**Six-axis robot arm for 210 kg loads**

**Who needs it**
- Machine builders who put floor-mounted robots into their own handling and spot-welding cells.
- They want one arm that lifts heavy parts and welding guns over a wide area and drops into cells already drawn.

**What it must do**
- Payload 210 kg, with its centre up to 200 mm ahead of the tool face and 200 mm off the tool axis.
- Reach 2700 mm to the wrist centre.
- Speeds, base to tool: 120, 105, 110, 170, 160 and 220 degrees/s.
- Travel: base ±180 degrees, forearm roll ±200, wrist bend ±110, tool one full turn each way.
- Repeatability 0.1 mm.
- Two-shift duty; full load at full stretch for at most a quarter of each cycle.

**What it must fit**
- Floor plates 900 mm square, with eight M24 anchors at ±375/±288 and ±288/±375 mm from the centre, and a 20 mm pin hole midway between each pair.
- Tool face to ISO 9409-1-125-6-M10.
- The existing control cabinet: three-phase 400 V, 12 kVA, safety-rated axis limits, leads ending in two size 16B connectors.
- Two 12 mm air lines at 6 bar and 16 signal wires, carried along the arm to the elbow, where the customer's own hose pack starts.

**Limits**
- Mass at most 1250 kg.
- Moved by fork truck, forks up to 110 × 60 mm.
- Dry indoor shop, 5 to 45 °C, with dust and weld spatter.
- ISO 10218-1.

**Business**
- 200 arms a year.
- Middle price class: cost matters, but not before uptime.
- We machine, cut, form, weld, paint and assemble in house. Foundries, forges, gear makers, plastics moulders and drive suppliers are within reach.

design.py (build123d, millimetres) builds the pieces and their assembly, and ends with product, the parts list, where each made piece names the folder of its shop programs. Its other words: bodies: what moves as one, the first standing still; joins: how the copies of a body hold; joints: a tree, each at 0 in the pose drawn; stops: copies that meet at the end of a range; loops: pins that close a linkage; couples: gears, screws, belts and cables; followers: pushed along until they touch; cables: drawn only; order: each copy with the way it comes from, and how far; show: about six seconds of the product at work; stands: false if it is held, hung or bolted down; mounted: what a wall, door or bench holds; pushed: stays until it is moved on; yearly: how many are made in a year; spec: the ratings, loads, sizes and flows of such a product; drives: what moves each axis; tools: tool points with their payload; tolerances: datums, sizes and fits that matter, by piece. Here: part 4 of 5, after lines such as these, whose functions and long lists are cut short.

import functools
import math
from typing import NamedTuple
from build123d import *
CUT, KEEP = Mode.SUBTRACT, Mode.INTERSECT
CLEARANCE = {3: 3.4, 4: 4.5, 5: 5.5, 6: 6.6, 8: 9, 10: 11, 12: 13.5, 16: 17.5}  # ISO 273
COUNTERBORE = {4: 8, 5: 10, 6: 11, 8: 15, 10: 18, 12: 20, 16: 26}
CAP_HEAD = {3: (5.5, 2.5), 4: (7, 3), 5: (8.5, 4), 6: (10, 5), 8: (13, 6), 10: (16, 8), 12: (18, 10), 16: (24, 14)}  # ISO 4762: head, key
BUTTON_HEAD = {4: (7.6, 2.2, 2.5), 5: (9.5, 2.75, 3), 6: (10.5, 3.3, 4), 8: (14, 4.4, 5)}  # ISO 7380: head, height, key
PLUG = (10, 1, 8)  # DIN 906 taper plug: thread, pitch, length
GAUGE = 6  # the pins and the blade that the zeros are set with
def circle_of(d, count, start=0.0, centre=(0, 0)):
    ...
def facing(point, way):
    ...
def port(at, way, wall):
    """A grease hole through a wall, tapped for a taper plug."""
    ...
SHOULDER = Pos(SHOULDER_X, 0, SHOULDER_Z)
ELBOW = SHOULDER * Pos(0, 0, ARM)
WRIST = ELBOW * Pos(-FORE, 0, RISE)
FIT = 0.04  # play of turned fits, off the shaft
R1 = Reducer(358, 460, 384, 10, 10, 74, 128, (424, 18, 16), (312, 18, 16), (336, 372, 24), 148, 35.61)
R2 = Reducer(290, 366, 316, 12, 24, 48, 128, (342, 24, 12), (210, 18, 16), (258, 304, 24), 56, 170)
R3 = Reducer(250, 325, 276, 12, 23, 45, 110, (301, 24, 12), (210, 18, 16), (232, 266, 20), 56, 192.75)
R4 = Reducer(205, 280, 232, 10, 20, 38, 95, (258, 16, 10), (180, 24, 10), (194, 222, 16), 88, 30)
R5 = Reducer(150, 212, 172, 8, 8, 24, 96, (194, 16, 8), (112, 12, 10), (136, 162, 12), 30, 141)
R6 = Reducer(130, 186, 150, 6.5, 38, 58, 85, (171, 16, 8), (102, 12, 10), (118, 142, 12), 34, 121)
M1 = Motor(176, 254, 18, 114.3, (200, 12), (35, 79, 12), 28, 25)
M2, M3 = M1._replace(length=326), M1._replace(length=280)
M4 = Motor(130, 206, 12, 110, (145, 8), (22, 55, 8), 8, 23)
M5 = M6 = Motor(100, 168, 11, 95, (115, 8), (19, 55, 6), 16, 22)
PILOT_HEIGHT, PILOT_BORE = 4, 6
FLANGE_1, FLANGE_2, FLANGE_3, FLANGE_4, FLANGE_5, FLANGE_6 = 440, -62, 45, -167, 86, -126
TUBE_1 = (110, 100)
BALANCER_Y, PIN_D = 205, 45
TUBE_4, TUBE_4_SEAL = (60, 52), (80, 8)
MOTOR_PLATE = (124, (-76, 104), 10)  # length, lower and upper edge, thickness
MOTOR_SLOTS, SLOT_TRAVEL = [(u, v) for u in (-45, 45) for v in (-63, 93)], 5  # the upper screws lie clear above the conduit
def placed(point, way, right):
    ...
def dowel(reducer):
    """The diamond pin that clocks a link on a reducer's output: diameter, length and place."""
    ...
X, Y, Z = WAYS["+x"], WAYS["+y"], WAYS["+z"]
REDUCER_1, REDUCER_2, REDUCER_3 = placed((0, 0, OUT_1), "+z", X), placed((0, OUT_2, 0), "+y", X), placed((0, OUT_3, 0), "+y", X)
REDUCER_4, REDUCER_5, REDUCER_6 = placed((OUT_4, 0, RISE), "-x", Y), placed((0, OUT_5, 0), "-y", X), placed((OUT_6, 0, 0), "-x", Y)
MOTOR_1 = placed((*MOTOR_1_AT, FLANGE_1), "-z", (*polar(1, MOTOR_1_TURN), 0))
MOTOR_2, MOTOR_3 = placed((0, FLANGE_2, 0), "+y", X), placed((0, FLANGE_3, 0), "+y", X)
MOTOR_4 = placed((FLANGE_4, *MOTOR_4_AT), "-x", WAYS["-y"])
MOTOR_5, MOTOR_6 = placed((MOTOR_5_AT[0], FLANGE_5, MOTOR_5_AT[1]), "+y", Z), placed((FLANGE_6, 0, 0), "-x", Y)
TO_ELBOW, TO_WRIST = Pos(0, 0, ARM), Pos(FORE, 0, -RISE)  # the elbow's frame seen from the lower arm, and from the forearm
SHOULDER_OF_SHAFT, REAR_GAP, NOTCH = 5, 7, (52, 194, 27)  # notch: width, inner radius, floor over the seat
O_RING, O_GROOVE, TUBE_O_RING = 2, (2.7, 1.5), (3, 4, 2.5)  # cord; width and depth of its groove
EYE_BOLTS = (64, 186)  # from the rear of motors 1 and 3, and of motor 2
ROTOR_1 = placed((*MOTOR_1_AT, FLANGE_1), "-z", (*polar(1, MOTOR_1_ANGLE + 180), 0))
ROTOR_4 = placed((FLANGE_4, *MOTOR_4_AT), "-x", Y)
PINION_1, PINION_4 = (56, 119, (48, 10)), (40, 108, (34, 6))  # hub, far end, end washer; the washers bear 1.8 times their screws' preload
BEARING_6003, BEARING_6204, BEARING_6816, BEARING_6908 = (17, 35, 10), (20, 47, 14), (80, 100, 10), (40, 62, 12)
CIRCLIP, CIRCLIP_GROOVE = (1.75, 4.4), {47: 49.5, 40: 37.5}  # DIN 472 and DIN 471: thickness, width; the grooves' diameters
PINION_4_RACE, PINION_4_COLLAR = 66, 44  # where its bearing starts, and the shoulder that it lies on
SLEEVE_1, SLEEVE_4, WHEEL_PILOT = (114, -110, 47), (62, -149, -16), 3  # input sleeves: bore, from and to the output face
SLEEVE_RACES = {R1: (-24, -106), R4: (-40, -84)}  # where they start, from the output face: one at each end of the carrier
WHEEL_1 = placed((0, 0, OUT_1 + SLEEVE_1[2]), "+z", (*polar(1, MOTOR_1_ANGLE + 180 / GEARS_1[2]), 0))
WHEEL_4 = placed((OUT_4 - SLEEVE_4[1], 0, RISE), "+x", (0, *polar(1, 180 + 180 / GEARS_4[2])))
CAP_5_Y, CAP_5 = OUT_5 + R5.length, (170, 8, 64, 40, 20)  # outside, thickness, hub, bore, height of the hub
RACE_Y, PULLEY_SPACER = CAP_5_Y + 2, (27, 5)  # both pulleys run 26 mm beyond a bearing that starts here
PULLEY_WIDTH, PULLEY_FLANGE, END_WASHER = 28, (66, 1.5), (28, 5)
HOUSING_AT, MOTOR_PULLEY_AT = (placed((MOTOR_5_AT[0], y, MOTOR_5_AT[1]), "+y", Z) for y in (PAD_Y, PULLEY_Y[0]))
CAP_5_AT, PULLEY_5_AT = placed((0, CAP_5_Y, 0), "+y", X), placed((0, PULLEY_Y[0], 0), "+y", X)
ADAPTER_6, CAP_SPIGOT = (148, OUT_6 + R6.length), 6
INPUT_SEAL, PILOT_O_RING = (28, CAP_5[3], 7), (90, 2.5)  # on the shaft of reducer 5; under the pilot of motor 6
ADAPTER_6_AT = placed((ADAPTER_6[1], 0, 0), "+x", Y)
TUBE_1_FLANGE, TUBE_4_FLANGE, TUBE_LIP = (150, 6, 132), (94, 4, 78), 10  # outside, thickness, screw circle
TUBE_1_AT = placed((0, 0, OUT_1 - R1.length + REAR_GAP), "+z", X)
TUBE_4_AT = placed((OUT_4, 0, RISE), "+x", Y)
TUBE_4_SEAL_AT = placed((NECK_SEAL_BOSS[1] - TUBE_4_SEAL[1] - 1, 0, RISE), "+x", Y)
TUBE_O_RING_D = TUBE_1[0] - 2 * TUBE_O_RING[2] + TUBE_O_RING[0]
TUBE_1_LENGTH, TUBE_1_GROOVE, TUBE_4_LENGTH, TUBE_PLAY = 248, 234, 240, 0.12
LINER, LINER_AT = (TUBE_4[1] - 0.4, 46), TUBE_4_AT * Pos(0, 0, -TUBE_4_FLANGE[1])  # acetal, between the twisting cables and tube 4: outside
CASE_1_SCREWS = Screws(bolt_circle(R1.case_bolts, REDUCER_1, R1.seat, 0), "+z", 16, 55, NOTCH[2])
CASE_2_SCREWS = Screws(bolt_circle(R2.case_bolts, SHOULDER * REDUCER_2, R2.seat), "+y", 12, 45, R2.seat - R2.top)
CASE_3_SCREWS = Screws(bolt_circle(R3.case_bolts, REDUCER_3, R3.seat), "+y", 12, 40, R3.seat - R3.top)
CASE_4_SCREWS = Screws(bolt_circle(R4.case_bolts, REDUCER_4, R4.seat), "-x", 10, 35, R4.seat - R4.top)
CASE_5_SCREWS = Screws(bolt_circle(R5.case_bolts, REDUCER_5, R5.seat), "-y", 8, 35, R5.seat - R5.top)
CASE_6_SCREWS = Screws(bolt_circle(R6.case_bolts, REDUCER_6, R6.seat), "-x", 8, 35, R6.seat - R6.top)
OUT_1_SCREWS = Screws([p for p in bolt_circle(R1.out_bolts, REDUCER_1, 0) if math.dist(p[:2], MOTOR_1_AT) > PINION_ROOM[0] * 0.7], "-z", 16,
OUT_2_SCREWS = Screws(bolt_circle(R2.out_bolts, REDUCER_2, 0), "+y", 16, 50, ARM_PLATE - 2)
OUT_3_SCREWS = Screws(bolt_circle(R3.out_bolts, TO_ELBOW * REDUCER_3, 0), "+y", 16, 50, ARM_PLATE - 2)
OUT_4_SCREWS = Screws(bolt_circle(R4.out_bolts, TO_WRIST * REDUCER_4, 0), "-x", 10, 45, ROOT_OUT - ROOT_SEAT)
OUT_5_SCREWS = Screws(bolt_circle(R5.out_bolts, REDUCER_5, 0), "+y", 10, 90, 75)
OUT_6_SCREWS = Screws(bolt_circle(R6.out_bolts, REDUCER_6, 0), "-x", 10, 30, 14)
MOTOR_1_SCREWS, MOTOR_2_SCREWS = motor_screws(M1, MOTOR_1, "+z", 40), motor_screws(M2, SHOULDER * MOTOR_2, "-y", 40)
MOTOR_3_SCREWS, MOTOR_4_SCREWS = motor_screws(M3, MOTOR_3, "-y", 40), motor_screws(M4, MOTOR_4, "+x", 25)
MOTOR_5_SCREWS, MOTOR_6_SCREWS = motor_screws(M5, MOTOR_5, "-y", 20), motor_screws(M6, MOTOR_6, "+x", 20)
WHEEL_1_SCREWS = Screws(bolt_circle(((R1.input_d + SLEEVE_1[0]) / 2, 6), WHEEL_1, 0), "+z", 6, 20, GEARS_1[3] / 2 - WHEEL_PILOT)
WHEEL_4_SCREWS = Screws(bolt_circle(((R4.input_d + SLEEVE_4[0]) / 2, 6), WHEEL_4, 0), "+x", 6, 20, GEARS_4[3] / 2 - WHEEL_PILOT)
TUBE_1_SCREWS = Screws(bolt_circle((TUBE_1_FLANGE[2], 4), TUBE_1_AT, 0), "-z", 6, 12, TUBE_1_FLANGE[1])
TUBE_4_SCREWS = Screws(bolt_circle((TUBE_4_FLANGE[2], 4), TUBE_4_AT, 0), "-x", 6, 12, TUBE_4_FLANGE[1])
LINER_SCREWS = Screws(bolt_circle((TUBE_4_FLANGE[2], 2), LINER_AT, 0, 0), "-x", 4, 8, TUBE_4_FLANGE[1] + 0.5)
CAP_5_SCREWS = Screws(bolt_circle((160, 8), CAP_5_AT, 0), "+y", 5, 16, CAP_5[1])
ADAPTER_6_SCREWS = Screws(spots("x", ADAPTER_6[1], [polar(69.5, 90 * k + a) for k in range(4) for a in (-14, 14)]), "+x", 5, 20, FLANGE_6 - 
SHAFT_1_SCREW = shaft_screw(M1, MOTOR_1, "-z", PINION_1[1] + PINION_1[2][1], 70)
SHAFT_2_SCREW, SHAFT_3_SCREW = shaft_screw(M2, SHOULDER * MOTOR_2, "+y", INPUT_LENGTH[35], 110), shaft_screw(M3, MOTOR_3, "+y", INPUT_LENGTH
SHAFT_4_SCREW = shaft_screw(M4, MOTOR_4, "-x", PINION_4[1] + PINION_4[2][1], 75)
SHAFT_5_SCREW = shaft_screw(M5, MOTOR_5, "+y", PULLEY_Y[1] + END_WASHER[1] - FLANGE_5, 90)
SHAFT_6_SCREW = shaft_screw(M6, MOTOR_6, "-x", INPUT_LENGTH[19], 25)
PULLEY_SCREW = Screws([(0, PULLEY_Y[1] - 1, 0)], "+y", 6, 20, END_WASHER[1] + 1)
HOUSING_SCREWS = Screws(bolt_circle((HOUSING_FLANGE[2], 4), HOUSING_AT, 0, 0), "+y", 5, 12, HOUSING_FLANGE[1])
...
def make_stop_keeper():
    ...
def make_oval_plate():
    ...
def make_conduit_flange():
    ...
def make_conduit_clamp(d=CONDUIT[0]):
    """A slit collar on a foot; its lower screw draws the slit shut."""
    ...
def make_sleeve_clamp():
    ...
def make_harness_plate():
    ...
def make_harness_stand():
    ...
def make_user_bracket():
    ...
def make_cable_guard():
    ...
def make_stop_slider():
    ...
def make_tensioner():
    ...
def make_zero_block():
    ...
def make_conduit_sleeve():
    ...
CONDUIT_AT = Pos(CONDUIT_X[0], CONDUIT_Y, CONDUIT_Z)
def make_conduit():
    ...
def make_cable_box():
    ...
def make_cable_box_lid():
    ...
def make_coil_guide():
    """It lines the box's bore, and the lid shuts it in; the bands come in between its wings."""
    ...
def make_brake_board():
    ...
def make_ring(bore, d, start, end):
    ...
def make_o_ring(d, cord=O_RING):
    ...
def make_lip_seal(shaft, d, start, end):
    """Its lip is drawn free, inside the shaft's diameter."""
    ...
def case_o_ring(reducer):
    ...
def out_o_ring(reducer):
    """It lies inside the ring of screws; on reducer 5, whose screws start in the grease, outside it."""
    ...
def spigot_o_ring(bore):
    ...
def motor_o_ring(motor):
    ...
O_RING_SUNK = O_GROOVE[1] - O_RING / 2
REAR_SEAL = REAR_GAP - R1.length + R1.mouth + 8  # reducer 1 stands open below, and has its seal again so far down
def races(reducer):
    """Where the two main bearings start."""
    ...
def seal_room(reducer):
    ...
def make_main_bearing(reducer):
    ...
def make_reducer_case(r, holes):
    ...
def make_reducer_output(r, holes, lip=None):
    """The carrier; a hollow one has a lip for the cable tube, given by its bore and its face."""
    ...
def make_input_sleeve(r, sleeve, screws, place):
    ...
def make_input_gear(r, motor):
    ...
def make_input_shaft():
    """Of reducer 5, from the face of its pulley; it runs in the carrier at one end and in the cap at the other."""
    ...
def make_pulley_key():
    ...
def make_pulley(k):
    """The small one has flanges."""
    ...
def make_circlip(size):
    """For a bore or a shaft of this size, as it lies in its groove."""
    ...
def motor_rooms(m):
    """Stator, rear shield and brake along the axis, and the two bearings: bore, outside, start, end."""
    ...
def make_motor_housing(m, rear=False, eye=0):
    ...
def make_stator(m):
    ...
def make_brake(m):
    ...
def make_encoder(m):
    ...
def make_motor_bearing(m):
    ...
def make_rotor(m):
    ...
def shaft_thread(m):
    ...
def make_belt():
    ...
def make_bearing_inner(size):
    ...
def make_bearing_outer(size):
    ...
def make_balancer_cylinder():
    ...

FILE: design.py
def make_balancer_rod():
    with BuildPart() as rod:
        disc("x", BARREL_BORE - 0.1, *PISTON)
        disc("x", ROD_D, PISTON[1], BALANCER_LENGTH - PIN_D / 2)
        disc("z", EYE[0], -EYE[1] / 2, EYE[1] / 2, (BALANCER_LENGTH, 0))
        with Locations((BALANCER_LENGTH, 0)):
            Sphere((EYE_BALL + FIT) / 2, mode=CUT)
    return rod.part


def make_eye_ball():
    with BuildPart() as ball:
        Sphere(EYE_BALL / 2)
        disc("z", EYE[0], -EYE[1] / 2, EYE[1] / 2, bore=PIN_D, mode=KEEP)
    return ball.part


def make_buffer_layer(start, end, hole):
    with BuildPart() as layer:
        with BuildSketch(Plane.XY.offset(start)):
            RectangleRounded(*BUFFER[:2], 3)
            with Locations(*BUFFER_HOLES):
                Circle(hole / 2, mode=CUT)
        extrude(amount=end - start)
    return layer.part


def make_buffer_plate():
    return make_buffer_layer(0, BUFFER_PLATE, CLEARANCE[6])


def make_buffer():
    return make_buffer_layer(BUFFER_PLATE, BUFFER[2], COUNTERBORE[6] + 1)


def make_track_buffer():
    with BuildPart() as buffer:
        Box(*TRACK_BUFFER, align=(Align.CENTER, Align.CENTER, Align.MIN))
    return buffer.part


def make_clip(d):
    (x, z), (_, width, thick) = (-d / 2 - CLIP_TAB[0], d / 2 + CLIP_WALL), CLIP_TAB
    with BuildPart() as clip:
        disc("y", d + 2 * CLIP_WALL, -CLIP_WIDTH / 2, CLIP_WIDTH / 2, (x, z), bore=d)
        prism("z", [(x + 1, -width / 2), (width / 2, -width / 2, 5), (width / 2, width / 2, 5), (x + 1, width / 2)], 0, thick)
        disc("z", CLEARANCE[6], 0, thick, mode=CUT)
    return clip.part


def make_bush(length=BUSH[2], bore=BUSH[0]):
    _, ribs, _, flange = BUSH
    with BuildPart() as bush:
        turned("z", [(bore / 2, -length), (ribs / 2 - 1, -length), (ribs / 2, 2 - length), (ribs / 2, 0), (CONDUIT[0] / 2, 0), (CONDUIT[0] / 2, flange), (bore / 2, flange, 1.5 * bool(bore))])
    return bush.part


def make_gland():
    with BuildPart() as gland:
        add(make_bush(GLAND_LENGTH, 0))
        for d, side in ((FOREARM_POWER_D, 1), (ENCODER_D, -1)):
            disc("z", d, -GLAND_LENGTH, BUSH[3], (side * IN_CONDUIT, 0), mode=CUT)
    return gland.part


def make_coupler():
    """Plug and socket, mated; the socket has an ear."""
    (d, length), (reach, width, thick) = COUPLER, COUPLER_EAR
    with BuildPart() as coupler:
        turned("x", broken([(0, -length / 2), (d / 2 - 1, -length / 2, 1.5), (d / 2 - 1, 6), (d / 2, 6), (d / 2, 16), (d / 2 - 1, 16), (d / 2 - 1, length / 2, 1.5), (0, length / 2)]), (0, d / 2))
        prism("z", [(-width / 2, -2), (width / 2, -2), (width / 2, reach + 6, 4), (-width / 2, reach + 6, 4)], 0, thick)
        disc("z", CLEARANCE[COUPLER_SCREWS.m], 0, thick, (0, reach + 1), mode=CUT)
    return coupler.part


def make_earth_lug():
    ring, thick, barrel, reach = EARTH_LUG
    with BuildPart() as lug:
        prism("z", pear(ring / 2, barrel / 2 - 1, reach / 2 + 2), 0, thick)
        disc("x", barrel, reach / 2, reach, (0, barrel / 2 + thick / 2))
        disc("z", CLEARANCE[EARTH_SCREW.m], 0, thick, mode=CUT)
    return lug.part


def make_grommet():
    bore, groove, d, lip = GROMMET
    with BuildPart() as grommet:
        turned("z", [(bore / 2, -2, 1), (groove / 2 + 1.5, -2), (groove / 2 + 1.5, 0), (groove / 2, 0), (groove / 2, ARM_COVER[1]), (d / 2, ARM_COVER[1]),
                     (d / 2, ARM_COVER[1] + lip, 2), (bore / 2, ARM_COVER[1] + lip, 2)])
    return grommet.part


def make_han_socket():
    wide, thick, start, end, pivot = HAN_LEVER
    with BuildPart() as socket:
        prism("z", oblong(0, 0, *HAN[:2], 4), 0, HAN_SCREWS.grip)
        prism("z", oblong(0, 0, HAN[0], HAN_CUTOUT[1] + 7, 5), HAN_SCREWS.grip, HAN[2])
        prism("z", oblong(0, 0, HAN_CUTOUT[0] - 1, HAN_CUTOUT[1] - 4, 3), 0, -BULKHEAD[3])
        prism("z", oblong(0, 0, HAN_CUTOUT[0], HAN_CUTOUT[1], 3), HAN[2] - 12, HAN[2], mode=CUT)
        # two locking levers, drawn shut
        for way in (1, -1):
            disc("x", 8, -wide / 2, wide / 2, (way * (start + 5), pivot))
            prism("y", oblong(0, HAN[2] - 4, wide, 8), way * (end - thick), way * end)
            for side in (1, -1):
                prism("x", [(way * start, pivot - 5, 3), (way * (start + 12), pivot - 5, 3), (way * end, HAN[2] - 8), (way * end, HAN[2]), (way * start, HAN[2], 3)],
                      side * (wide / 2 - thick), side * wide / 2)
        with GridLocations(*HAN_HOLES, 2, 2):
            Cylinder(CLEARANCE[HAN_SCREWS.m] / 2, 4 * HAN_SCREWS.grip, mode=CUT)
    return socket.part


def hexagon(flats, start, end, mode=Mode.ADD):
    prism("z", circle_of(flats / math.cos(math.pi / 6), 6), start, end, mode=mode)


def make_bulkhead(bore):
    thread, flats, outside, inside, _ = BULKHEAD
    with BuildPart() as fitting:
        disc("z", thread, -inside, outside)
        hexagon(flats, 0, 6)
        disc("z", bore, 8 if bore > 12 else -inside, outside, mode=CUT)
    return fitting.part


def make_forearm_plug():
    """Panel socket and plug, mated."""
    (thread, flats, _, inside, nut), (d, length) = BULKHEAD, FOREARM_PLUG
    with BuildPart() as plug:
        turned("z", broken([(0, -inside), (thread / 2, -inside), (thread / 2, nut + 2), (d / 2, nut + 2, 1), (d / 2, length - 16, 1), (d / 2 - 2, length - 16), (d / 2 - 2, length, 1.5), (0, length)]))
        hexagon(flats, 0, nut)
    return plug.part


def make_nut(m, flats, high):
    with BuildPart() as nut:
        hexagon(flats, 0, high)
        disc("z", m, 0, high, mode=CUT)
    return nut.part


@functools.cache
def make_screw(standard, m, length):
    with BuildPart() as screw:
        if standard == "ISO4762":
            (head, key), high = CAP_HEAD[m], m
            crown = [(head / 2, 0.9 * high), (head / 2 - 0.09 * m, high)]
        else:
            head, high, key = BUTTON_HEAD[m]
            crown = [(head / 2, 0.15 * high), (0.42 * head, 0.55 * high), (0.2 * head + 0.4, high)]
        turned("z", [(0, -length), (m / 2 - 0.5, -length), (m / 2, 0.5 - length), (m / 2, 0), (head / 2, 0), *crown, (0, high)])
        hexagon(key, 0.45 * high, high, CUT)
    return screw.part


def make_set_screw(m, length):
    with BuildPart() as screw:
        turned("z", broken([(0, -length), (m / 2, -length, 1), (m / 2, 0), (0, 0)]))
        hexagon(m / 2, -m / 2, 0, CUT)
    return screw.part


def make_collar_plug():
    with BuildPart() as plug:
        disc("z", PLUG[0], -PLUG[2], 0)
        disc("z", COLLAR[0], 0, COLLAR[1])
        hexagon(PLUG[0] / 2, COLLAR[1] - PLUG[0] / 2, COLLAR[1], CUT)
    return plug.part


def pipe_port(length):
    return port([(0, 0, length)], "+z", PLUG[2])


def make_grease_pipe(length):
    flats, bore, _ = DRAIN_PIPE
    with BuildPart() as pipe:
        hexagon(flats, 0, length)
        disc("z", PLUG[0], -PLUG[2], 0)
        disc("z", bore, -PLUG[2], length, mode=CUT)
        drill(pipe_port(length))
    return pipe.part


def make_dowel(d, length):
    with BuildPart() as pin:
        turned("z", broken([(0, 0), (d / 2, 0, d / 10), (d / 2, length, d / 10), (0, length)]))
    return pin.part


def make_diamond_pin(d, length):
    """Its head bears on two lands only, so it clocks the link and leaves the centring to the pilot."""
    r, land = d / 2, d / 6
    with BuildPart() as pin:
        turned("z", broken([(0, 0), (r, 0, d / 10), (r, length / 2), (r - 0.01, length / 2), (r - 0.01, length, d / 10), (0, length)]))
        for side in (1, -1):
            prism("z", [(side * u, v) for u, v in ((land, -r), (d, -r), (d, r), (land, r), (0.7 * r, 0))], length / 2, length, mode=CUT)
    return pin.part


# ---- Assembly
FLOOR, CAP, BUTTON = Location(), "ISO4762", "ISO7380"
# Cap screws are class 12.9, button heads 10.9. All get medium thread lock, which also seals those of reducer 5's output; the earth screws go in dry.
# The heads of reducer 4's output screws bear on aluminium, and take 45 N m only
SCREWS = {  # standard, pattern, its frame, the body that carries it
    "Reducer 1 case screw": (CAP, CASE_1_SCREWS, FLOOR, "base"),
    "Reducer 2 case screw": (CAP, CASE_2_SCREWS, FLOOR, "turntable"),
    "Reducer 3 case screw": (CAP, CASE_3_SCREWS, ELBOW, "elbow"),
    "Reducer 4 case screw": (CAP, CASE_4_SCREWS, ELBOW, "elbow"),
    "Reducer 5 case screw": (CAP, CASE_5_SCREWS, WRIST, "forearm"),
    "Reducer 6 case screw": (CAP, CASE_6_SCREWS, WRIST, "wrist"),
    "Reducer 1 output screw": (CAP, OUT_1_SCREWS, FLOOR, "turntable"),
    "Reducer 2 output screw": (CAP, OUT_2_SCREWS, SHOULDER, "lower arm"),
    "Reducer 3 output screw": (CAP, OUT_3_SCREWS, SHOULDER, "lower arm"),
    "Reducer 4 output screw": (CAP, OUT_4_SCREWS, WRIST, "forearm"),
    "Reducer 5 output screw": (CAP, OUT_5_SCREWS, WRIST, "wrist"),
    "Reducer 6 output screw": (CAP, OUT_6_SCREWS, WRIST, "flange"),
    "Motor 1 screw": (CAP, MOTOR_1_SCREWS, FLOOR, "turntable"),
    "Motor 2 screw": (CAP, MOTOR_2_SCREWS, FLOOR, "turntable"),
    "Motor 3 screw": (CAP, MOTOR_3_SCREWS, ELBOW, "elbow"),
    "Motor 4 screw": (CAP, MOTOR_4_SCREWS, ELBOW, "elbow"),
    "Motor 5 screw": (CAP, MOTOR_5_SCREWS, WRIST, "forearm"),
    "Motor 6 screw": (CAP, MOTOR_6_SCREWS, WRIST, "wrist"),
    "Shaft 1 screw, thread lock": (CAP, SHAFT_1_SCREW, FLOOR, "rotor 1"),
    "Shaft 2 screw, thread lock": (CAP, SHAFT_2_SCREW, FLOOR, "rotor 2"),
    "Shaft 3 screw, thread lock": (CAP, SHAFT_3_SCREW, ELBOW, "rotor 3"),
    "Shaft 4 screw, thread lock": (CAP, SHAFT_4_SCREW, ELBOW, "rotor 4"),
    "Shaft 5 screw, thread lock": (CAP, SHAFT_5_SCREW, WRIST, "rotor 5"),
    "Shaft 6 screw, thread lock": (CAP, SHAFT_6_SCREW, WRIST, "rotor 6"),
    "Centre gear 1 screw, thread lock": (CAP, WHEEL_1_SCREWS, FLOOR, "input 1"),
    "Centre gear 4 screw, thread lock": (CAP, WHEEL_4_SCREWS, ELBOW, "input 4"),
    "Pulley screw, thread lock": (CAP, PULLEY_SCREW, WRIST, "input 5"),
    "Pulley housing screw, thread lock": (CAP, HOUSING_SCREWS, WRIST, "forearm"),
    "Tube 1 screw": (BUTTON, TUBE_1_SCREWS, FLOOR, "turntable"),
    "Tube 4 screw": (BUTTON, TUBE_4_SCREWS, ELBOW, "forearm"),
    "Liner screw, thread lock": (BUTTON, LINER_SCREWS, ELBOW, "forearm"),
    "Bearing cap screw": (CAP, CAP_5_SCREWS, WRIST, "forearm"),
    "Adapter screw": (CAP, ADAPTER_6_SCREWS, WRIST, "wrist"),
    "Connector plate screw": (BUTTON, PLATE_SCREWS, FLOOR, "base"),
    "Socket screw": (BUTTON, HAN_SCREWS, FLOOR, "base"),
    "Door screw": (BUTTON, DOOR_SCREWS, FLOOR, "base"),
    "Board screw": (CAP, BOARD_SCREWS, FLOOR, "base"),
    "Zero block screw": (CAP, GAUGE_SCREWS, FLOOR, "base"),
    "Earth screw": (CAP, EARTH_SCREW, FLOOR, "base"),
    "Arm earth screw": (CAP, ARM_EARTH_SCREW, SHOULDER, "lower arm"),
    "Keeper screw, thread lock": (BUTTON, KEEPER_SCREWS, FLOOR, "base"),
    **{f"Buffer {k} {end} screw, thread lock": (BUTTON, pair, FRAMES[body], body) for k, body in BUFFER_ON.items() for end, pair in zip(("front", "rear"), BUFFER_SCREWS[k])},
    **{f"Clip {n} screw": (CAP, CLIP_SCREWS[n], FRAMES[CLIPS[n].body], CLIPS[n].body) for n in CLIPS},
    "Coupler screw": (BUTTON, COUPLER_SCREWS, WRIST, "forearm"),
    "Stand screw, thread lock": (BUTTON, STAND_SCREWS, FLOOR, "turntable"),
    "Harness plate screw, thread lock": (BUTTON, STAND_PLATE_SCREWS, FLOOR, "turntable"),
    "Arm cover screw": (BUTTON, ARM_COVER_SCREWS, SHOULDER, "lower arm"),
    "User bracket screw, thread lock": (BUTTON, USER_SCREWS, ELBOW, "elbow"),
    "Guard screw, thread lock": (CAP, GUARD_SCREWS, WRIST, "forearm"),
    "Pivot cover screw": (BUTTON, PIVOT_COVER_SCREWS, WRIST, "forearm"),
    "Pulley cover screw": (BUTTON, PULLEY_COVER_SCREWS, WRIST, "forearm"),
    "Access plate screw": (BUTTON, ACCESS_SCREWS, WRIST, "forearm"),
    "Motor plate screw": (CAP, MOTOR_PLATE_SCREWS, WRIST, "forearm"),
    "Tensioner screw": (CAP, TENSIONER_SCREWS, WRIST, "forearm"),
    "Jack screw": (CAP, JACK_SCREWS, WRIST, "forearm"),
    "Clamp screw": (CAP, CLAMP_SCREWS, WRIST, "forearm"),
    "Conduit screw": (CAP, CONDUIT_SCREWS, WRIST, "forearm"),
    "Lid screw": (BUTTON, LID_SCREWS, WRIST, "forearm"),
    "Tail cover screw": (BUTTON, TAIL_SCREWS, WRIST, "wrist"),
    "Oval plate screw, thread lock": (CAP, OVAL_SCREWS, WRIST, "wrist"),
    "Bearing ring screw": (CAP, RING_SCREWS, WRIST, "wrist"),
}

PLUGS = {  # pattern, its frame, the body that carries it
    "Grease plug 1": (GREASE_1, FLOOR, "turntable"),
    "Drain plug 1": (CASE_PORTS[1][0], REDUCER_1, "base"),
    "Grease plug 2": (GREASE_2, FLOOR, "turntable"),
    "Drain plug 2": (GREASE_ARM[0], SHOULDER * Pos(0, DRAIN_PIPE[2], 0), "lower arm"),
    "Grease plug 3": (GREASE_3, ELBOW, "elbow"),
    "Drain plug 3": (GREASE_ARM[1], SHOULDER * Pos(0, DRAIN_PIPE[2], 0), "lower arm"),
    "Grease plug 4": (GREASE_4, ELBOW, "elbow"),
    "Drain plug 4": (GREASE_BULGE, ELBOW, "elbow"),
    "Outlet plug 4": (OUTLET_4, WRIST, "forearm"),
    "Grease plug 5": (GREASE_5, WRIST * Pos(0, GREASE_PIPE, 0), "forearm"),
    "Outlet plug 5": (OUTLET_5, WRIST, "wrist"),
    "Grease plug 6": (FLANGE_GREASE, WRIST * REDUCER_6, "flange"),
    "Inlet plug 6": (CASE_PORTS[6][0], WRIST * REDUCER_6, "wrist"),
    "Drain plug 6": (CASE_PORTS[6][1], WRIST * REDUCER_6, "wrist"),
}
REDUCERS, MOTORS = dict(enumerate((R1, R2, R3, R4, R5, R6), 1)), dict(enumerate((M1, M2, M3, M4, M5, M6), 1))
AT_R = {1: REDUCER_1, 2: SHOULDER * REDUCER_2, 3: ELBOW * REDUCER_3, 4: ELBOW * REDUCER_4, 5: WRIST * REDUCER_5, 6: WRIST * REDUCER_6}
AT_M = {1: MOTOR_1, 2: SHOULDER * MOTOR_2, 3: ELBOW * MOTOR_3, 4: ELBOW * MOTOR_4, 5: WRIST * MOTOR_5, 6: WRIST * MOTOR_6}
USER_FITTING_AT, FOREARM_PLUG_AT = ([ELBOW * USER_AT * placed((u, -SHEET, v), "-y", X) for u, v in places] for places in (USER_BULKHEADS, FOREARM_PLUGS.values()))
BASE_FITTING_AT = [PLATE_AT * Pos(u, v, PLATE[2]) for u, v in BULKHEAD_AT]
FITTING_AT = BASE_FITTING_AT + USER_FITTING_AT
NUT_AT = Pos(0, 0, -SHEET - BULKHEAD[4])
PIN_FRAMES = (FLOOR, SHOULDER)
GLAND_AT, BUSH_AT = WRIST * placed((CONDUIT_X[1], CONDUIT_Y, CONDUIT_Z), "+x", Z), WRIST * facing((CONDUIT_X[0], BOX_Y - CABLE_BOX_FLOOR, CONDUIT_Z), "-y")
PULLEYS_AT, PINION_BEARING_AT = (WRIST * PULLEY_5_AT, WRIST * MOTOR_PULLEY_AT), ELBOW * ROTOR_4 * Pos(0, 0, PINION_4_RACE)
SPIGOTS = {1: TUBE_1[0], 4: TUBE_4[0], 5: case_bore(R5), 6: case_bore(R6)}  # the bores of the reducers that a tube, the cap or the adapter closes


def in_reducer(k, name, kind):
    """The holes for a pattern of screws, in the frame of a reducer."""
    _, pattern, frame, _ = SCREWS[name]
    holes = {"threads": pattern.threads, "holes": pattern.holes, "sinks": lambda: pattern.sinks(REDUCERS[k].length - REAR_GAP - pattern.grip)}[kind]()
    return holes.seen_from(frame.inverse() * AT_R[k])


CASE_COVERS = {5: ["Bearing cap screw"], 6: ["Adapter screw"]}
CASE_THREADS = {k: [in_reducer(k, name, "threads") for name in CASE_COVERS.get(k, [])] + CASE_PORTS.get(k, []) for k in REDUCERS}
CARRIER_HOLES = {k: [in_reducer(k, f"Reducer {k} output screw", kind) for kind in (("sinks", "holes") if k in (1, 5) else ("threads",))]
                 + ([in_reducer(k, f"Tube {k} screw", "threads")] if k in (1, 4) else []) + [OUTLET_4.seen_from(TO_WRIST * REDUCER_4)] * (k == 4) for k in REDUCERS}


def reducer_case(k):
    return AT_R[k] * make_reducer_case(REDUCERS[k], [in_reducer(k, f"Reducer {k} case screw", "holes"), *CASE_THREADS[k]])


def reducer_output(k, lip=None):
    return AT_R[k] * make_reducer_output(REDUCERS[k], CARRIER_HOLES[k], lip)


def main_bearings(k):
    bearing = make_main_bearing(REDUCERS[k])
    return [AT_R[k] * Pos(0, 0, z) * bearing for z in races(REDUCERS[k])]


def motor_bearings(k):
    bearing = make_motor_bearing(MOTORS[k])
    return [AT_M[k] * Pos(0, 0, start) * bearing for _, _, start, _ in motor_rooms(MOTORS[k])[3]]


def case_ring(k):
    return AT_R[k] * Pos(0, 0, O_RING_SUNK - REDUCERS[k].seat) * make_o_ring(case_o_ring(REDUCERS[k]))


def output_ring(k):
    return AT_R[k] * Pos(0, 0, -O_RING_SUNK) * make_o_ring(out_o_ring(REDUCERS[k]))


def motor_ring(k):
    return AT_M[k] * Pos(0, 0, -O_RING_SUNK) * make_o_ring(motor_o_ring(MOTORS[k]))


def output_dowel(k):
    d, length, at = dowel(REDUCERS[k])
    return AT_R[k] * at * make_diamond_pin(d, length)


def screws(name):
    standard, pattern, frame, _ = SCREWS[name]
    return [place * make_screw(standard, pattern.m, pattern.length) for place in pattern.places(frame)]


def seated(patterns, frame, piece):
    return [frame * facing(point, holes.way) * piece for holes in patterns for point in holes.at]


def plugs(name):
    holes, frame, _ = PLUGS[name]
    return seated([holes], frame, make_collar_plug() if holes is GREASE_BULGE else make_set_screw(PLUG[0], PLUG[2]))


def clip(n):
    return FRAMES[CLIPS[n].body] * CLIPS[n].place() * make_clip(CLIPS[n].bore)


def clip_spacers(*numbers):
    return [FRAMES[CLIPS[n].body] * CLIPS[n].place() * make_ring(*CLIP_SPACER, -CLIPS[n].spacer, 0) for n in numbers]


def buffers(k, layer):
    return [FRAMES[BUFFER_ON[k]] * place * layer for place in BUFFER_AT[k]]


def pin_set_screws():
    rise = PIN_GROOVE[2] / 2 + SET_SCREW[1]
    return [frame * Pos(*holes.at[0][:2], place.position.Z + rise) * make_set_screw(*SET_SCREW) for frame, place, holes in zip(PIN_FRAMES, PIN_AT, PIN_THREADS)]


if __name__ == "__main__":
    assembly = Compound(children=[
        FLOOR * make_base(),  # Base-1
        FLOOR * make_turntable(),  # Turntable-1
        SHOULDER * make_lower_arm(),  # Lower arm-1
        ELBOW * make_elbow_housing(),  # Elbow housing-1
        WRIST * make_forearm(),  # Forearm-1
        WRIST * make_wrist_housing(),  # Wrist housing-1
        AT_R[6] * make_tool_flange(),  # Tool flange-1
        reducer_case(1),  # Reducer 1 case-1
        reducer_output(1, (TUBE_1[0], REAR_GAP - R1.length)),  # Reducer 1 output-1
        WHEEL_1 * make_input_sleeve(R1, SLEEVE_1, WHEEL_1_SCREWS, WHEEL_1),  # Reducer 1 input-1
        *main_bearings(1),  # Reducer 1 bearing
        AT_R[1] * make_lip_seal(*seal_room(R1)),  # Reducer 1 seal-1
        case_ring(1),  # Case O-ring 1-1
        output_ring(1),  # Output O-ring 1-1
        output_dowel(1),  # Dowel 1-1
        AT_M[1] * make_motor_housing(M1, eye=EYE_BOLTS[0]),  # Motor 1 housing-1
        AT_M[1] * make_stator(M1),  # Motor 1 stator-1
        ROTOR_1 * make_rotor(M1),  # Motor 1 rotor-1
        AT_M[1] * make_brake(M1),  # Motor 1 brake-1
        AT_M[1] * make_encoder(M1),  # Motor 1 encoder-1
        *motor_bearings(1),  # Motor 1 bearing
        motor_ring(1),  # Motor O-ring 1-1
        reducer_case(2),  # Reducer 2 case-1
        reducer_output(2),  # Reducer 2 output-1
        AT_M[2] * make_input_gear(R2, M2),  # Reducer 2 input-1
        *main_bearings(2),  # Reducer 2 bearing
        AT_R[2] * make_lip_seal(*seal_room(R2)),  # Reducer 2 seal-1
        case_ring(2),  # Case O-ring 2-1
        output_ring(2),  # Output O-ring 2-1
        output_dowel(2),  # Dowel 2-1
        AT_M[2] * make_motor_housing(M2, eye=EYE_BOLTS[1]),  # Motor 2 housing-1
        AT_M[2] * make_stator(M2),  # Motor 2 stator-1
        AT_M[2] * make_rotor(M2),  # Motor 2 rotor-1
        AT_M[2] * make_brake(M2),  # Motor 2 brake-1
        AT_M[2] * make_encoder(M2),  # Motor 2 encoder-1
        *motor_bearings(2),  # Motor 2 bearing
        motor_ring(2),  # Motor O-ring 2-1
        reducer_case(3),  # Reducer 3 case-1
        reducer_output(3),  # Reducer 3 output-1
        AT_M[3] * make_input_gear(R3, M3),  # Reducer 3 input-1
        *main_bearings(3),  # Reducer 3 bearing
        AT_R[3] * make_lip_seal(*seal_room(R3)),  # Reducer 3 seal-1
        case_ring(3),  # Case O-ring 3-1
        output_ring(3),  # Output O-ring 3-1
        output_dowel(3),  # Dowel 3-1
        AT_M[3] * make_motor_housing(M3, eye=EYE_BOLTS[0]),  # Motor 3 housing-1
        AT_M[3] * make_stator(M3),  # Motor 3 stator-1
        AT_M[3] * make_rotor(M3),  # Motor 3 rotor-1
        AT_M[3] * make_brake(M3),  # Motor 3 brake-1
        AT_M[3] * make_encoder(M3),  # Motor 3 encoder-1
        *motor_bearings(3),  # Motor 3 bearing
        motor_ring(3),  # Motor O-ring 3-1
        reducer_case(4),  # Reducer 4 case-1
        reducer_output(4, (TUBE_4[0], 0)),  # Reducer 4 output-1
        ELBOW * WHEEL_4 * make_input_sleeve(R4, SLEEVE_4, WHEEL_4_SCREWS, WHEEL_4),  # Reducer 4 input-1
        *main_bearings(4),  # Reducer 4 bearing
        AT_R[4] * make_lip_seal(*seal_room(R4)),  # Reducer 4 seal-1
        case_ring(4),  # Case O-ring 4-1
        output_ring(4),  # Output O-ring 4-1
        output_dowel(4),  # Dowel 4-1
        AT_M[4] * make_motor_housing(M4),  # Motor 4 housing-1
        AT_M[4] * make_stator(M4),  # Motor 4 stator-1
        ELBOW * ROTOR_4 * make_rotor(M4),  # Motor 4 rotor-1
        AT_M[4] * make_brake(M4),  # Motor 4 brake-1
        AT_M[4] * make_encoder(M4),  # Motor 4 encoder-1
        *motor_bearings(4),  # Motor 4 bearing
        motor_ring(4),  # Motor O-ring 4-1
        reducer_case(5),  # Reducer 5 case-1
        reducer_output(5),  # Reducer 5 output-1
        WRIST * PULLEY_5_AT * make_input_shaft(),  # Reducer 5 input-1
        AT_R[5] * make_ring(*BEARING_6003[:2], -BEARING_6003[2] - 2, -2),  # Reducer 5 input bearing-1
        *main_bearings(5),  # Reducer 5 bearing
        AT_R[5] * make_lip_seal(*seal_room(R5)),  # Reducer 5 seal-1
        case_ring(5),  # Case O-ring 5-1
        output_ring(5),  # Output O-ring 5-1
        output_dowel(5),  # Dowel 5-1
        AT_M[5] * make_motor_housing(M5),  # Motor 5 housing-1
        AT_M[5] * make_stator(M5),  # Motor 5 stator-1
        AT_M[5] * make_rotor(M5),  # Motor 5 rotor-1
        AT_M[5] * make_brake(M5),  # Motor 5 brake-1
        AT_M[5] * make_encoder(M5),  # Motor 5 encoder-1
        *motor_bearings(5),  # Motor 5 bearing
        reducer_case(6),  # Reducer 6 case-1
        reducer_output(6),  # Reducer 6 output-1
        AT_M[6] * make_input_gear(R6, M6),  # Reducer 6 input-1
        *main_bearings(6),  # Reducer 6 bearing
        AT_R[6] * make_lip_seal(*seal_room(R6)),  # Reducer 6 seal-1
        case_ring(6),  # Case O-ring 6-1
        output_ring(6),  # Output O-ring 6-1
        output_dowel(6),  # Dowel 6-1
        AT_M[6] * make_motor_housing(M6, rear=True),  # Motor 6 housing-1
        AT_M[6] * make_stator(M6),  # Motor 6 stator-1
        AT_M[6] * make_rotor(M6),  # Motor 6 rotor-1
        AT_M[6] * make_brake(M6),  # Motor 6 brake-1
        AT_M[6] * make_encoder(M6),  # Motor 6 encoder-1
        *motor_bearings(6),  # Motor 6 bearing
        WHEEL_1 * make_centre_gear_1(),  # Centre gear 1-1
        ROTOR_1 * make_pinion_1(),  # Pinion 1-1
        ROTOR_1 * Pos(0, 0, PINION_1[1]) * make_pinion_1_washer(),  # Pinion 1 washer-1
        TUBE_1_AT * make_cable_tube_1(),  # Cable tube 1-1
        TUBE_1_AT * Pos(0, 0, TUBE_1_GROOVE) * make_o_ring(TUBE_O_RING_D, TUBE_O_RING[0]),  # Tube O-ring-1
        TUBE_1_AT * Pos(0, 0, TUBE_LIP / 2) * make_o_ring(spigot_o_ring(SPIGOTS[1])),  # Spigot O-ring 1-1
        AT_R[1] * Pos(0, 0, REAR_SEAL) * make_lip_seal(*seal_room(R1)),  # Reducer 1 seal-2
        ELBOW * WHEEL_4 * make_centre_gear_4(),  # Centre gear 4-1
        ELBOW * ROTOR_4 * make_pinion_4(),  # Pinion 4-1
        ELBOW * ROTOR_4 * Pos(0, 0, PINION_4[1]) * make_pinion_4_washer(),  # Pinion 4 washer-1
        PINION_BEARING_AT * make_bearing_inner(BEARING_6908),  # Pinion bearing inner ring-1
        PINION_BEARING_AT * make_bearing_outer(BEARING_6908),  # Pinion bearing outer ring-1
        PINION_BEARING_AT * Pos(0, 0, -CIRCLIP[0]) * make_circlip(BEARING_6908[0]),  # Pinion circlip-1
        ELBOW * TUBE_4_AT * make_cable_tube_4(),  # Cable tube 4-1
        ELBOW * LINER_AT * make_tube_liner(),  # Tube liner-1
        ELBOW * TUBE_4_AT * Pos(0, 0, TUBE_LIP / 2) * make_o_ring(spigot_o_ring(SPIGOTS[4])),  # Spigot O-ring 4-1
        ELBOW * TUBE_4_SEAL_AT * make_lip_seal(TUBE_4[0], TUBE_4_SEAL[0], 0, TUBE_4_SEAL[1]),  # Tube seal-1
        AT_M[5] * make_pulley_shaft(),  # Pulley shaft-1
        WRIST * HOUSING_AT * make_pulley_housing(),  # Pulley housing-1
        AT_M[5] * Pos(0, 0, RACE_Y - FLANGE_5) * make_bearing_inner(BEARING_6204),  # Pulley bearing inner ring-1
        AT_M[5] * Pos(0, 0, RACE_Y - FLANGE_5) * make_bearing_outer(BEARING_6204),  # Pulley bearing outer ring-1
        PULLEYS_AT[1] * make_pulley(0),  # Motor pulley-1
        PULLEYS_AT[0] * make_pulley(1),  # Reducer pulley-1
        *[place * make_ring(BEARING_6204[0] + 0.1, PULLEY_SPACER[0], -PULLEY_SPACER[1], 0) for place in PULLEYS_AT],  # Pulley spacer
        *[place * make_pulley_key() for place in PULLEYS_AT],  # Pulley key
        *[place * Pos(0, 0, PULLEY_WIDTH) * make_pulley_washer() for place in PULLEYS_AT],  # Pulley washer
        WRIST * PULLEY_5_AT * make_belt(),  # Toothed belt-1
        WRIST * CAP_5_AT * make_bearing_cap(),  # Bearing cap-1
        WRIST * CAP_5_AT * Pos(0, 0, -CAP_SPIGOT / 2) * make_o_ring(spigot_o_ring(SPIGOTS[5])),  # Spigot O-ring 5-1
        WRIST * CAP_5_AT * Pos(0, 0, -CAP_SPIGOT) * make_lip_seal(*INPUT_SEAL[:2], 0, INPUT_SEAL[2]),  # Input seal-1
        WRIST * CAP_5_AT * Pos(0, 0, RACE_Y - CAP_5_Y) * make_bearing_inner(BEARING_6204),  # Input bearing inner ring-1
        WRIST * CAP_5_AT * Pos(0, 0, RACE_Y - CAP_5_Y) * make_bearing_outer(BEARING_6204),  # Input bearing outer ring-1
        WRIST * CAP_5_AT * Pos(0, 0, CAP_CIRCLIP) * make_circlip(BEARING_6204[1]),  # Cap circlip-1
        WRIST * MOTOR_PLATE_AT * make_motor_plate(),  # Motor plate-1
        *[WRIST * MOTOR_PLATE_AT * Pos(u, v, MOTOR_PLATE[2]) * make_ring(*SLOT_WASHER[:2], 0, SLOT_WASHER[2]) for u, v in MOTOR_SLOTS],  # Slot washer
        WRIST * TENSIONER_AT * make_tensioner(),  # Tensioner-1
        *[WRIST * facing(point, JACK_SCREWS.way) * make_nut(*JACK_NUT) for point in JACK_SCREWS.at],  # Jack nut
        WRIST * ADAPTER_6_AT * make_motor_adapter(),  # Motor adapter-1
        WRIST * ADAPTER_6_AT * Pos(0, 0, -CAP_SPIGOT / 2) * make_o_ring(spigot_o_ring(SPIGOTS[6])),  # Spigot O-ring 6-1
        AT_M[6] * Pos(0, 0, (PILOT_HEIGHT + PILOT_BORE) / 2) * make_o_ring(sum(PILOT_O_RING), PILOT_O_RING[1]),  # Motor O-ring 6-1
        BALANCER * make_balancer_cylinder(),  # Balancer cylinder-1
        BALANCER * make_balancer_rod(),  # Balancer rod-1
        *[BALANCER * Pos(x, 0, 0) * make_eye_ball() for x in (0, BALANCER_LENGTH)],  # Balancer eye ball
        *[frame * place * make_balancer_pin() for frame, place in zip(PIN_FRAMES, PIN_AT)],  # Balancer pin
        *pin_set_screws(),  # Pin set screw
        SLIDER_AT * make_stop_slider(),  # Stop slider-1
        KEEPER_AT * make_stop_keeper(),  # Stop keeper-1
        *[Pos(TRACK_X, side * (TRACK_END - TRACK_BUFFER[1] / 2), TRACK_FLOOR) * make_track_buffer() for side in (1, -1)],  # Axis 1 buffer
        GAUGE_AT * make_zero_block(),  # Zero block-1
        GAUGE_AT * Pos(0, 0, -GAUGE_DOWEL / 2) * make_dowel(GAUGE, GAUGE_DOWEL),  # Zero block dowel-1
        *buffers(2, make_buffer()),  # Axis 2 buffer
        *buffers(2, make_buffer_plate()),  # Axis 2 buffer plate
        *buffers(3, make_buffer()),  # Axis 3 buffer
        *buffers(3, make_buffer_plate()),  # Axis 3 buffer plate
        PLATE_AT * make_connector_plate(),  # Connector plate-1
        DOOR_AT * make_battery_door(),  # Battery door-1
        BOARD_AT * make_brake_board(),  # Brake and battery board-1
        *[PLATE_AT * Pos(u, v, PLATE[2]) * Rot(180, 0, 0) * make_ring(3, STANDOFF[0], 0, STANDOFF[1]) for u, v in BOARD_POSTS],  # Standoff
        PLATE_AT * Pos(HAN_AT[0], 0, PLATE[2]) * make_han_socket(),  # Power socket-1
        PLATE_AT * Pos(HAN_AT[1], 0, PLATE[2]) * make_han_socket(),  # Signal socket-1
        *[place * make_bulkhead(AIR_BORE) for k, place in enumerate(FITTING_AT) if k % 3 != 1],  # Air bulkhead
        *[place * make_bulkhead(SOCKET_BORE) for place in FITTING_AT[1::3]],  # User socket
        *[place * NUT_AT * make_nut(*BULKHEAD[:2], BULKHEAD[4]) for place in FITTING_AT + FOREARM_PLUG_AT],  # Bulkhead nut
        *[place * make_forearm_plug() for place in FOREARM_PLUG_AT],  # Forearm plug
        *[place * make_earth_lug() for place in (EARTH_AT, SHOULDER * ARM_EARTH_AT)],  # Earth lug
        clip(1),  # Cable clip 1-1
        clip(2),  # Cable clip 2-1
        clip(3),  # Cable clip 3-1
        clip(4),  # Cable clip 4-1
        clip(5),  # Cable clip 5-1
        clip(6),  # Cable clip 6-1
        clip(7),  # Cable clip 7-1
        clip(8),  # Cable clip 8-1
        clip(9),  # Cable clip 9-1
        clip(10),  # Cable clip 10-1
        clip(11),  # Cable clip 11-1
        *clip_spacers(3),  # Clip spacer
        *clip_spacers(6, 7),  # Arm clip spacer
        *seated(GREASE_ARM, SHOULDER, make_grease_pipe(DRAIN_PIPE[2])),  # Drain pipe
        *seated([GREASE_5], WRIST, make_grease_pipe(GREASE_PIPE)),  # Grease pipe
        STAND_AT * make_harness_stand(),  # Harness stand-1
        STAND_PLATE_AT * make_harness_plate(),  # Harness plate-1
        *[SHOULDER * place * Rot(0, 0, turn) * make_arm_cover() for place in ARM_COVER_AT for turn in (0, 180)],  # Arm cover
        *[SHOULDER * place * make_grommet() for place in ARM_COVER_AT],  # Grommet
        ELBOW * USER_AT * make_user_bracket(),  # User bracket-1
        WRIST * GUARD_AT * make_cable_guard(),  # Cable guard-1
        WRIST * ACCESS_AT * make_access_plate(),  # Access plate-1
        WRIST * PIVOT_COVER_AT * make_pivot_cover(),  # Pivot cover-1
        WRIST * PULLEY_COVER_AT * make_pulley_cover(),  # Pulley cover-1
        WRIST * CONDUIT_AT * make_conduit(),  # Conduit-1
        WRIST * CONDUIT_FLANGE_AT * make_conduit_flange(),  # Conduit flange-1
        WRIST * facing((CONDUIT_SLEEVE[2], CONDUIT_Y, CONDUIT_Z), "+x") * make_conduit_sleeve(),  # Conduit sleeve-1
        WRIST * CLAMP_AT[0] * make_sleeve_clamp(),  # Sleeve clamp-1
        *[WRIST * place * make_conduit_clamp() for place in CLAMP_AT[1:]],  # Conduit clamp
        GLAND_AT * make_gland(),  # Conduit gland-1
        BUSH_AT * make_bush(),  # Conduit bush-1
        WRIST * COUPLER_AT[0] * make_coupler(),  # Power coupler-1
        WRIST * COUPLER_AT[1] * make_coupler(),  # Encoder coupler-1
        WRIST * CABLE_BOX_AT * make_cable_box(),  # Cable box-1
        WRIST * CABLE_BOX_AT * make_coil_guide(),  # Coil guide-1
        WRIST * LID_AT * make_cable_box_lid(),  # Cable box lid-1
        WRIST * OVAL_AT * make_oval_plate(),  # Oval plate-1
        WRIST * RING_AT * make_bearing_ring(),  # Bearing ring-1
        WRIST * RING_AT * make_bearing_inner(BEARING_6816),  # Box bearing inner ring-1
        WRIST * RING_AT * make_bearing_outer(BEARING_6816),  # Box bearing outer ring-1

        WRIST * TAIL_COVER_AT * make_tail_cover(),  # Tail cover-1
        *screws("Reducer 1 case screw"),  # Reducer 1 case screw
        *screws("Reducer 2 case screw"),  # Reducer 2 case screw
        *screws("Reducer 3 case screw"),  # Reducer 3 case screw
        *screws("Reducer 4 case screw"),  # Reducer 4 case screw
        *screws("Reducer 5 case screw"),  # Reducer 5 case screw
        *screws("Reducer 6 case screw"),  # Reducer 6 case screw
        *screws("Reducer 1 output screw"),  # Reducer 1 output screw
        *screws("Reducer 2 output screw"),  # Reducer 2 output screw
        *screws("Reducer 3 output screw"),  # Reducer 3 output screw
        *screws("Reducer 4 output screw"),  # Reducer 4 output screw
        *screws("Reducer 5 output screw"),  # Reducer 5 output screw
        *screws("Reducer 6 output screw"),  # Reducer 6 output screw
        *screws("Motor 1 screw"),  # Motor 1 screw
        *screws("Motor 2 screw"),  # Motor 2 screw
        *screws("Motor 3 screw"),  # Motor 3 screw
        *screws("Motor 4 screw"),  # Motor 4 screw
        *screws("Motor 5 screw"),  # Motor 5 screw
        *screws("Motor 6 screw"),  # Motor 6 screw
        *screws("Shaft 1 screw, thread lock"),  # Shaft 1 screw, thread lock
        *screws("Shaft 2 screw, thread lock"),  # Shaft 2 screw, thread lock
        *screws("Shaft 3 screw, thread lock"),  # Shaft 3 screw, thread lock
        *screws("Shaft 4 screw, thread lock"),  # Shaft 4 screw, thread lock
        *screws("Shaft 5 screw, thread lock"),  # Shaft 5 screw, thread lock
        *screws("Shaft 6 screw, thread lock"),  # Shaft 6 screw, thread lock
        *screws("Centre gear 1 screw, thread lock"),  # Centre gear 1 screw, thread lock
        *screws("Centre gear 4 screw, thread lock"),  # Centre gear 4 screw, thread lock
        *screws("Pulley screw, thread lock"),  # Pulley screw, thread lock
        *screws("Pulley housing screw, thread lock"),  # Pulley housing screw, thread lock
        *screws("Tube 1 screw"),  # Tube 1 screw
        *screws("Tube 4 screw"),  # Tube 4 screw
        *screws("Liner screw, thread lock"),  # Liner screw, thread lock
        *screws("Bearing cap screw"),  # Bearing cap screw
        *screws("Adapter screw"),  # Adapter screw
        *screws("Connector plate screw"),  # Connector plate screw
        *screws("Socket screw"),  # Socket screw
        *screws("Door screw"),  # Door screw
        *screws("Board screw"),  # Board screw
        *screws("Zero block screw"),  # Zero block screw
        *screws("Earth screw"),  # Earth screw
        *screws("Arm earth screw"),  # Arm earth screw
        *screws("Keeper screw, thread lock"),  # Keeper screw, thread lock
        *screws("Buffer 2 front screw, thread lock"),  # Buffer 2 front screw, thread lock
        *screws("Buffer 2 rear screw, thread lock"),  # Buffer 2 rear screw, thread lock
        *screws("Buffer 3 front screw, thread lock"),  # Buffer 3 front screw, thread lock
        *screws("Buffer 3 rear screw, thread lock"),  # Buffer 3 rear screw, thread lock
        *screws("Clip 1 screw"),  # Clip 1 screw
        *screws("Clip 2 screw"),  # Clip 2 screw
        *screws("Clip 3 screw"),  # Clip 3 screw
        *screws("Clip 4 screw"),  # Clip 4 screw
        *screws("Clip 5 screw"),  # Clip 5 screw
        *screws("Clip 6 screw"),  # Clip 6 screw
        *screws("Clip 7 screw"),  # Clip 7 screw
        *screws("Clip 8 screw"),  # Clip 8 screw
        *screws("Clip 9 screw"),  # Clip 9 screw
        *screws("Clip 10 screw"),  # Clip 10 screw
        *screws("Clip 11 screw"),  # Clip 11 screw
        *screws("Coupler screw"),  # Coupler screw
        *screws("Stand screw, thread lock"),  # Stand screw, thread lock
        *screws("Harness plate screw, thread lock"),  # Harness plate screw, thread lock
        *screws("Arm cover screw"),  # Arm cover screw
        *screws("User bracket screw, thread lock"),  # User bracket screw, thread lock
        *screws("Guard screw, thread lock"),  # Guard screw, thread lock
        *screws("Pivot cover screw"),  # Pivot cover screw
        *screws("Pulley cover screw"),  # Pulley cover screw
        *screws("Access plate screw"),  # Access plate screw
        *screws("Motor plate screw"),  # Motor plate screw
        *screws("Tensioner screw"),  # Tensioner screw
        *screws("Jack screw"),  # Jack screw
        *screws("Clamp screw"),  # Clamp screw
        *screws("Conduit screw"),  # Conduit screw
        *screws("Lid screw"),  # Lid screw
        *screws("Tail cover screw"),  # Tail cover screw
        *screws("Oval plate screw, thread lock"),  # Oval plate screw, thread lock
        *screws("Bearing ring screw"),  # Bearing ring screw
        *plugs("Grease plug 1"),  # Grease plug 1
        *plugs("Drain plug 1"),  # Drain plug 1
        *plugs("Grease plug 2"),  # Grease plug 2
        *plugs("Drain plug 2"),  # Drain plug 2
        *plugs("Grease plug 3"),  # Grease plug 3
        *plugs("Drain plug 3"),  # Drain plug 3
        *plugs("Grease plug 4"),  # Grease plug 4
        *plugs("Drain plug 4"),  # Drain plug 4
        *plugs("Outlet plug 4"),  # Outlet plug 4
        *plugs("Grease plug 5"),  # Grease plug 5
        *plugs("Outlet plug 5"),  # Outlet plug 5
        *plugs("Grease plug 6"),  # Grease plug 6
        *plugs("Inlet plug 6"),  # Inlet plug 6
        *plugs("Drain plug 6"),  # Drain plug 6
    ])


# ---- Product
WHITE, DARK, BLACK, ZINC = "#f2f2f0 paint", "#3c3d3f paint", "#1d1d1f paint", "zinc steel"
IRON, STEEL, SHEET_STEEL, ALLOY, GEAR_STEEL, PLATE_STEEL = "ductile iron", "steel C45", "steel DC01", "aluminium 6061-T6", "alloy steel 42CrMo4", "structural steel S355"
MADE = {
    "Base": (IRON, DARK), "Turntable": (IRON, WHITE), "Lower arm": (IRON, WHITE), "Elbow housing": (IRON, WHITE), "Forearm": ("aluminium A356", WHITE),
    "Wrist housing": (IRON, WHITE), "Tool flange": ("alloy steel 42CrMo4", "nickel"),
    "Pinion 1": (GEAR_STEEL, "steel"), "Centre gear 1": (GEAR_STEEL, "steel"), "Pinion 4": (GEAR_STEEL, "steel"), "Centre gear 4": (GEAR_STEEL, "steel"),
    "Pinion 1 washer": (PLATE_STEEL, "blackened steel"), "Pinion 4 washer": (PLATE_STEEL, "blackened steel"), "Cable tube 1": (STEEL, "blackened steel"), "Cable tube 4": (STEEL, "blackened steel"),
    "Pulley shaft": (STEEL, "blackened steel"), "Pulley housing": (STEEL, "blackened steel"), "Pulley washer": (PLATE_STEEL, ZINC),
    "Bearing cap": (STEEL, "blackened steel"), "Motor adapter": (STEEL, "blackened steel"), "Motor plate": ("mild steel S235", WHITE), "Tensioner": (STEEL, ZINC),
    "Balancer pin": ("alloy steel 42CrMo4", "blackened steel"), "Stop slider": ("alloy steel 42CrMo4", "blackened steel"), "Stop keeper": (PLATE_STEEL, DARK), "Zero block": (STEEL, "blackened steel"),
    "Connector plate": (SHEET_STEEL, BLACK), "Battery door": (SHEET_STEEL, BLACK), "Brake and battery board": ("FR4", "green"),
    "Harness stand": (SHEET_STEEL, WHITE), "Harness plate": (SHEET_STEEL, WHITE), "Arm cover": (SHEET_STEEL, WHITE), "User bracket": (SHEET_STEEL, WHITE),
    "Cable guard": (SHEET_STEEL, WHITE), "Access plate": (ALLOY, WHITE), "Pivot cover": (ALLOY, WHITE), "Pulley cover": (ALLOY, WHITE), "Tail cover": (ALLOY, WHITE),
    "Conduit": ("mild steel S235", WHITE), "Conduit flange": ("mild steel S235", WHITE), "Conduit sleeve": ("mild steel S235", WHITE), "Conduit clamp": (ALLOY, WHITE), "Sleeve clamp": (ALLOY, WHITE),
    "Cable box": (ALLOY, WHITE), "Cable box lid": (ALLOY, WHITE), "Oval plate": (ALLOY, WHITE), "Bearing ring": (STEEL, WHITE),
    "Tube liner": ("acetal (POM)", "white plastic"), "Coil guide": ("PA12", "white plastic"),
}
#          kW, N m, rpm at most, brake N m, kg
MOTOR_DATA = {1: (4.4, 28.4, 3000, 43, 23), 2: (7.5, 48, 3000, 72, 34), 3: (5.5, 35, 4000, 72, 27), 4: (3, 14.3, 4500, 20, 12), 5: (2.5, 8, 6000, 10, 6.5), 6: (2.5, 8, 6000, 10, 6.5)}
MOTOR_SHARES = {"housing": 0.3, "stator": 0.3, "rotor": 0.25, "brake": 0.12, "encoder": 0.005, "bearing": 0.01}
#          rated N m, and the kg of its parts
REDUCER_PARTS = ("case", "output", "input", "bearing", "seal")
REDUCER_DATA = {1: (3600, 23, 62, 8.5, 3.4, 0.1), 2: (7000, 12, 48, 2.3, 3.6, 0.1), 3: (4900, 8.8, 31, 2.3, 2, 0.08), 4: (1470, 8, 16, 3.5, 1.2, 0.07),
                5: (1470, 4.6, 10, 0.6, 0.55, 0.04), 6: (850, 3.3, 5.5, 0.3, 0.45, 0.03)}
#          the link that it stands on, the link that it moves, axis, range, degrees a second, rated and peak N m
#          Rated is the motor's torque through its gearing; on axis 3 that is 5730, and the reducer sets the limit
AXES = {1: ("base", "turntable", "+z", [-183, 183], 120, 3500, 8750), 2: ("turntable", "lower arm", "-y", [-60, 85], 105, 6900, 17200),
        3: ("lower arm", "elbow", "-y", [-130, 80], 110, 4900, 12250), 4: ("elbow", "forearm", "-x", [-220, 220], 170, 1385, 3460),
        5: ("forearm", "wrist", "-y", [-125, 125], 160, 1436, 3590), 6: ("wrist", "flange", "-x", [-360, 360], 220, 823, 2050)}
MOTOR_ON = {1: "turntable", 2: "turntable", 3: "elbow", 4: "elbow", 5: "forearm", 6: "wrist"}
CASE_ON = {**MOTOR_ON, 1: "base"}
OUTPUT_ON = {k: axis[0] if CASE_ON[k] == axis[1] else axis[1] for k, axis in AXES.items()}
INPUT_ON = {k: f"input {k}" if k in (1, 4, 5) else f"rotor {k}" for k in AXES}
COUNTS = {**{name: len(entry[1].at) for name, entry in SCREWS.items()}, **{name: len(entry[0].at) for name, entry in PLUGS.items()},
          **{f"{unit} {k} bearing": 2 for unit in ("Motor", "Reducer") for k in AXES}, "Reducer 1 seal": 2,
          **{f"Axis {k} buffer": 2 for k in (1, 2, 3)}, **{f"Axis {k} buffer plate": 2 for k in BUFFER_ON},
          "Standoff": len(BOARD_POSTS), "Air bulkhead": 4, "User socket": 2, "Bulkhead nut": len(FITTING_AT + FOREARM_PLUG_AT), "Forearm plug": len(FOREARM_PLUGS),
          "Arm cover": 4, "Grommet": 2, "Drain pipe": 4,
          "Balancer eye ball": 2, "Arm clip spacer": 2, "Conduit clamp": len(CLAMP_X) - 1, "Jack nut": len(JACK_SCREWS.at), "Slot washer": len(MOTOR_SLOTS)}


def copies(*names):
    return [copy for name in names for copy in ([name] if name[-2] == "-" else [f"{name}-{n + 1}" for n in range(COUNTS.get(name, 1))])]


def xyz(point):
    return [round(c, 3) for c in Vector(point)]


def female(*patterns):
    return [{"male": False, "d": holes.thread[0], "pitch": holes.pitch(), "from": xyz(p), "to": xyz(Vector(p) - Vector(holes.way) * holes.thread[1])}
            for holes in patterns if holes.thread for p in holes.at]


def thread(male, d, pitch, start, end):
    return [{"male": male, "d": d, "pitch": pitch, "from": [0, 0, start], "to": [0, 0, end]}]


def bought(name, finish, material, grams, threads=None):
    return {"bought": name, "finish": finish, "material": material, "grams": round(grams), **({"threads": threads} if threads else {})}


def drive_pieces(k):
    (kw, torque, rpm, brake, kg), (rated, *masses), m, r = MOTOR_DATA[k], REDUCER_DATA[k], MOTORS[k], REDUCERS[k]
    motor = f"AC servo motor 400 V {kw} kW {torque} N m {rpm} rpm, frame {m.frame}, with 24 V brake {brake} N m, absolute encoder, shaft seal and plugs, axis {k}"
    reducer = f"{'hollow ' * (k in (1, 4))}cycloidal reducer {r.ratio}:1, {rated} N m, with main bearings and seals" + ", input sleeve in two ball bearings" * (r in SLEEVE_RACES)
    input_threads = {1: female(WHEEL_1_SCREWS.threads().seen_from(WHEEL_1)), 4: female(WHEEL_4_SCREWS.threads().seen_from(WHEEL_4)), 5: female(PULLEY_SCREW.threads().seen_from(PULLEY_5_AT))}
    threads = {"rotor": female(shaft_thread(m)), "case": female(*CASE_THREADS[k]), "output": female(*CARRIER_HOLES[k]), "input": input_threads.get(k)}
    looks = {"housing": (BLACK, "aluminium"), "stator": ("copper", "steel"), "encoder": ("black plastic", "PBT-GF30"), "seal": ("black rubber", "rubber FKM"),
             "case": ({1: DARK, 6: "steel"}.get(k, WHITE), "steel")}
    parts = [("Motor", motor, part, kg * share) for part, share in MOTOR_SHARES.items()] + [("Reducer", reducer, *part) for part in zip(REDUCER_PARTS, masses)]
    pieces = {f"{unit} {k} {part}": bought(name, *looks.get(part, ("steel", "steel")), 1000 * mass, threads.get(part)) for unit, name, part, mass in parts}
    pieces |= {"Reducer 5 input bearing": bought(reducer, "steel", "steel", 39)} if k == 5 else {}
    rings = {"Case": case_o_ring(r), "Output": out_o_ring(r), **({"Motor": motor_o_ring(m)} if k < 5 else {}), **({"Spigot": spigot_o_ring(SPIGOTS[k])} if k in SPIGOTS else {})}
    return {**pieces, **{f"{where} O-ring {k}": {"bought": f"ORING {d - O_RING:g}x{O_RING}", "material": "rubber NBR"} for where, d in rings.items()},
            f"Dowel {k}": bought("diamond locating pin {} x {}, hardened and ground".format(*dowel(r)), "steel", "steel", dowel(r)[0] ** 2 * dowel(r)[1] / 200)}


STROKE = [BARREL_ROOM[0] - PISTON[0], BARREL_ROOM[1] - PISTON[1]]
BALANCER_NAME = (f"hydropneumatic balancer cylinder, bore {BARREL_BORE}, rod {ROD_D}, stroke {STROKE[1] - STROKE[0]}, rated 330 bar, charged to 145 bar, "
                 f"with 1 litre accumulator and maintenance-free spherical plain bearings GE {PIN_D}")
BOX_BEARING, PINION_BEARING = "ball bearing 6816-2RS, {} x {} x {}".format(*BEARING_6816), "ball bearing 6908, open, {} x {} x {}".format(*BEARING_6908)
BUFFER_NAME = "polyurethane buffer {} x {} x {}, 90 Shore A, bonded to a steel plate".format(*BUFFER)
FITTING_THREAD, PLUG_THREAD = thread(True, BULKHEAD[0], 1.5, 0, -BULKHEAD[3]), thread(True, *PLUG[:2], 0, -PLUG[2])
PIECES = {
    **{name: {"folder": name.lower().replace(" ", "_"), "material": material, "finish": finish} for name, (material, finish) in MADE.items()},
    **{name: piece for k in AXES for name, piece in drive_pieces(k).items()},
    **{name: {"bought": f"{standard} M{pattern.m}x{pattern.length}", "finish": "blackened steel" if name.startswith(("Motor", "Reducer 1", "Zero", "Connector", "Socket", "Door", "Keeper")) else ZINC} for name, (standard, pattern, _, _) in SCREWS.items()},
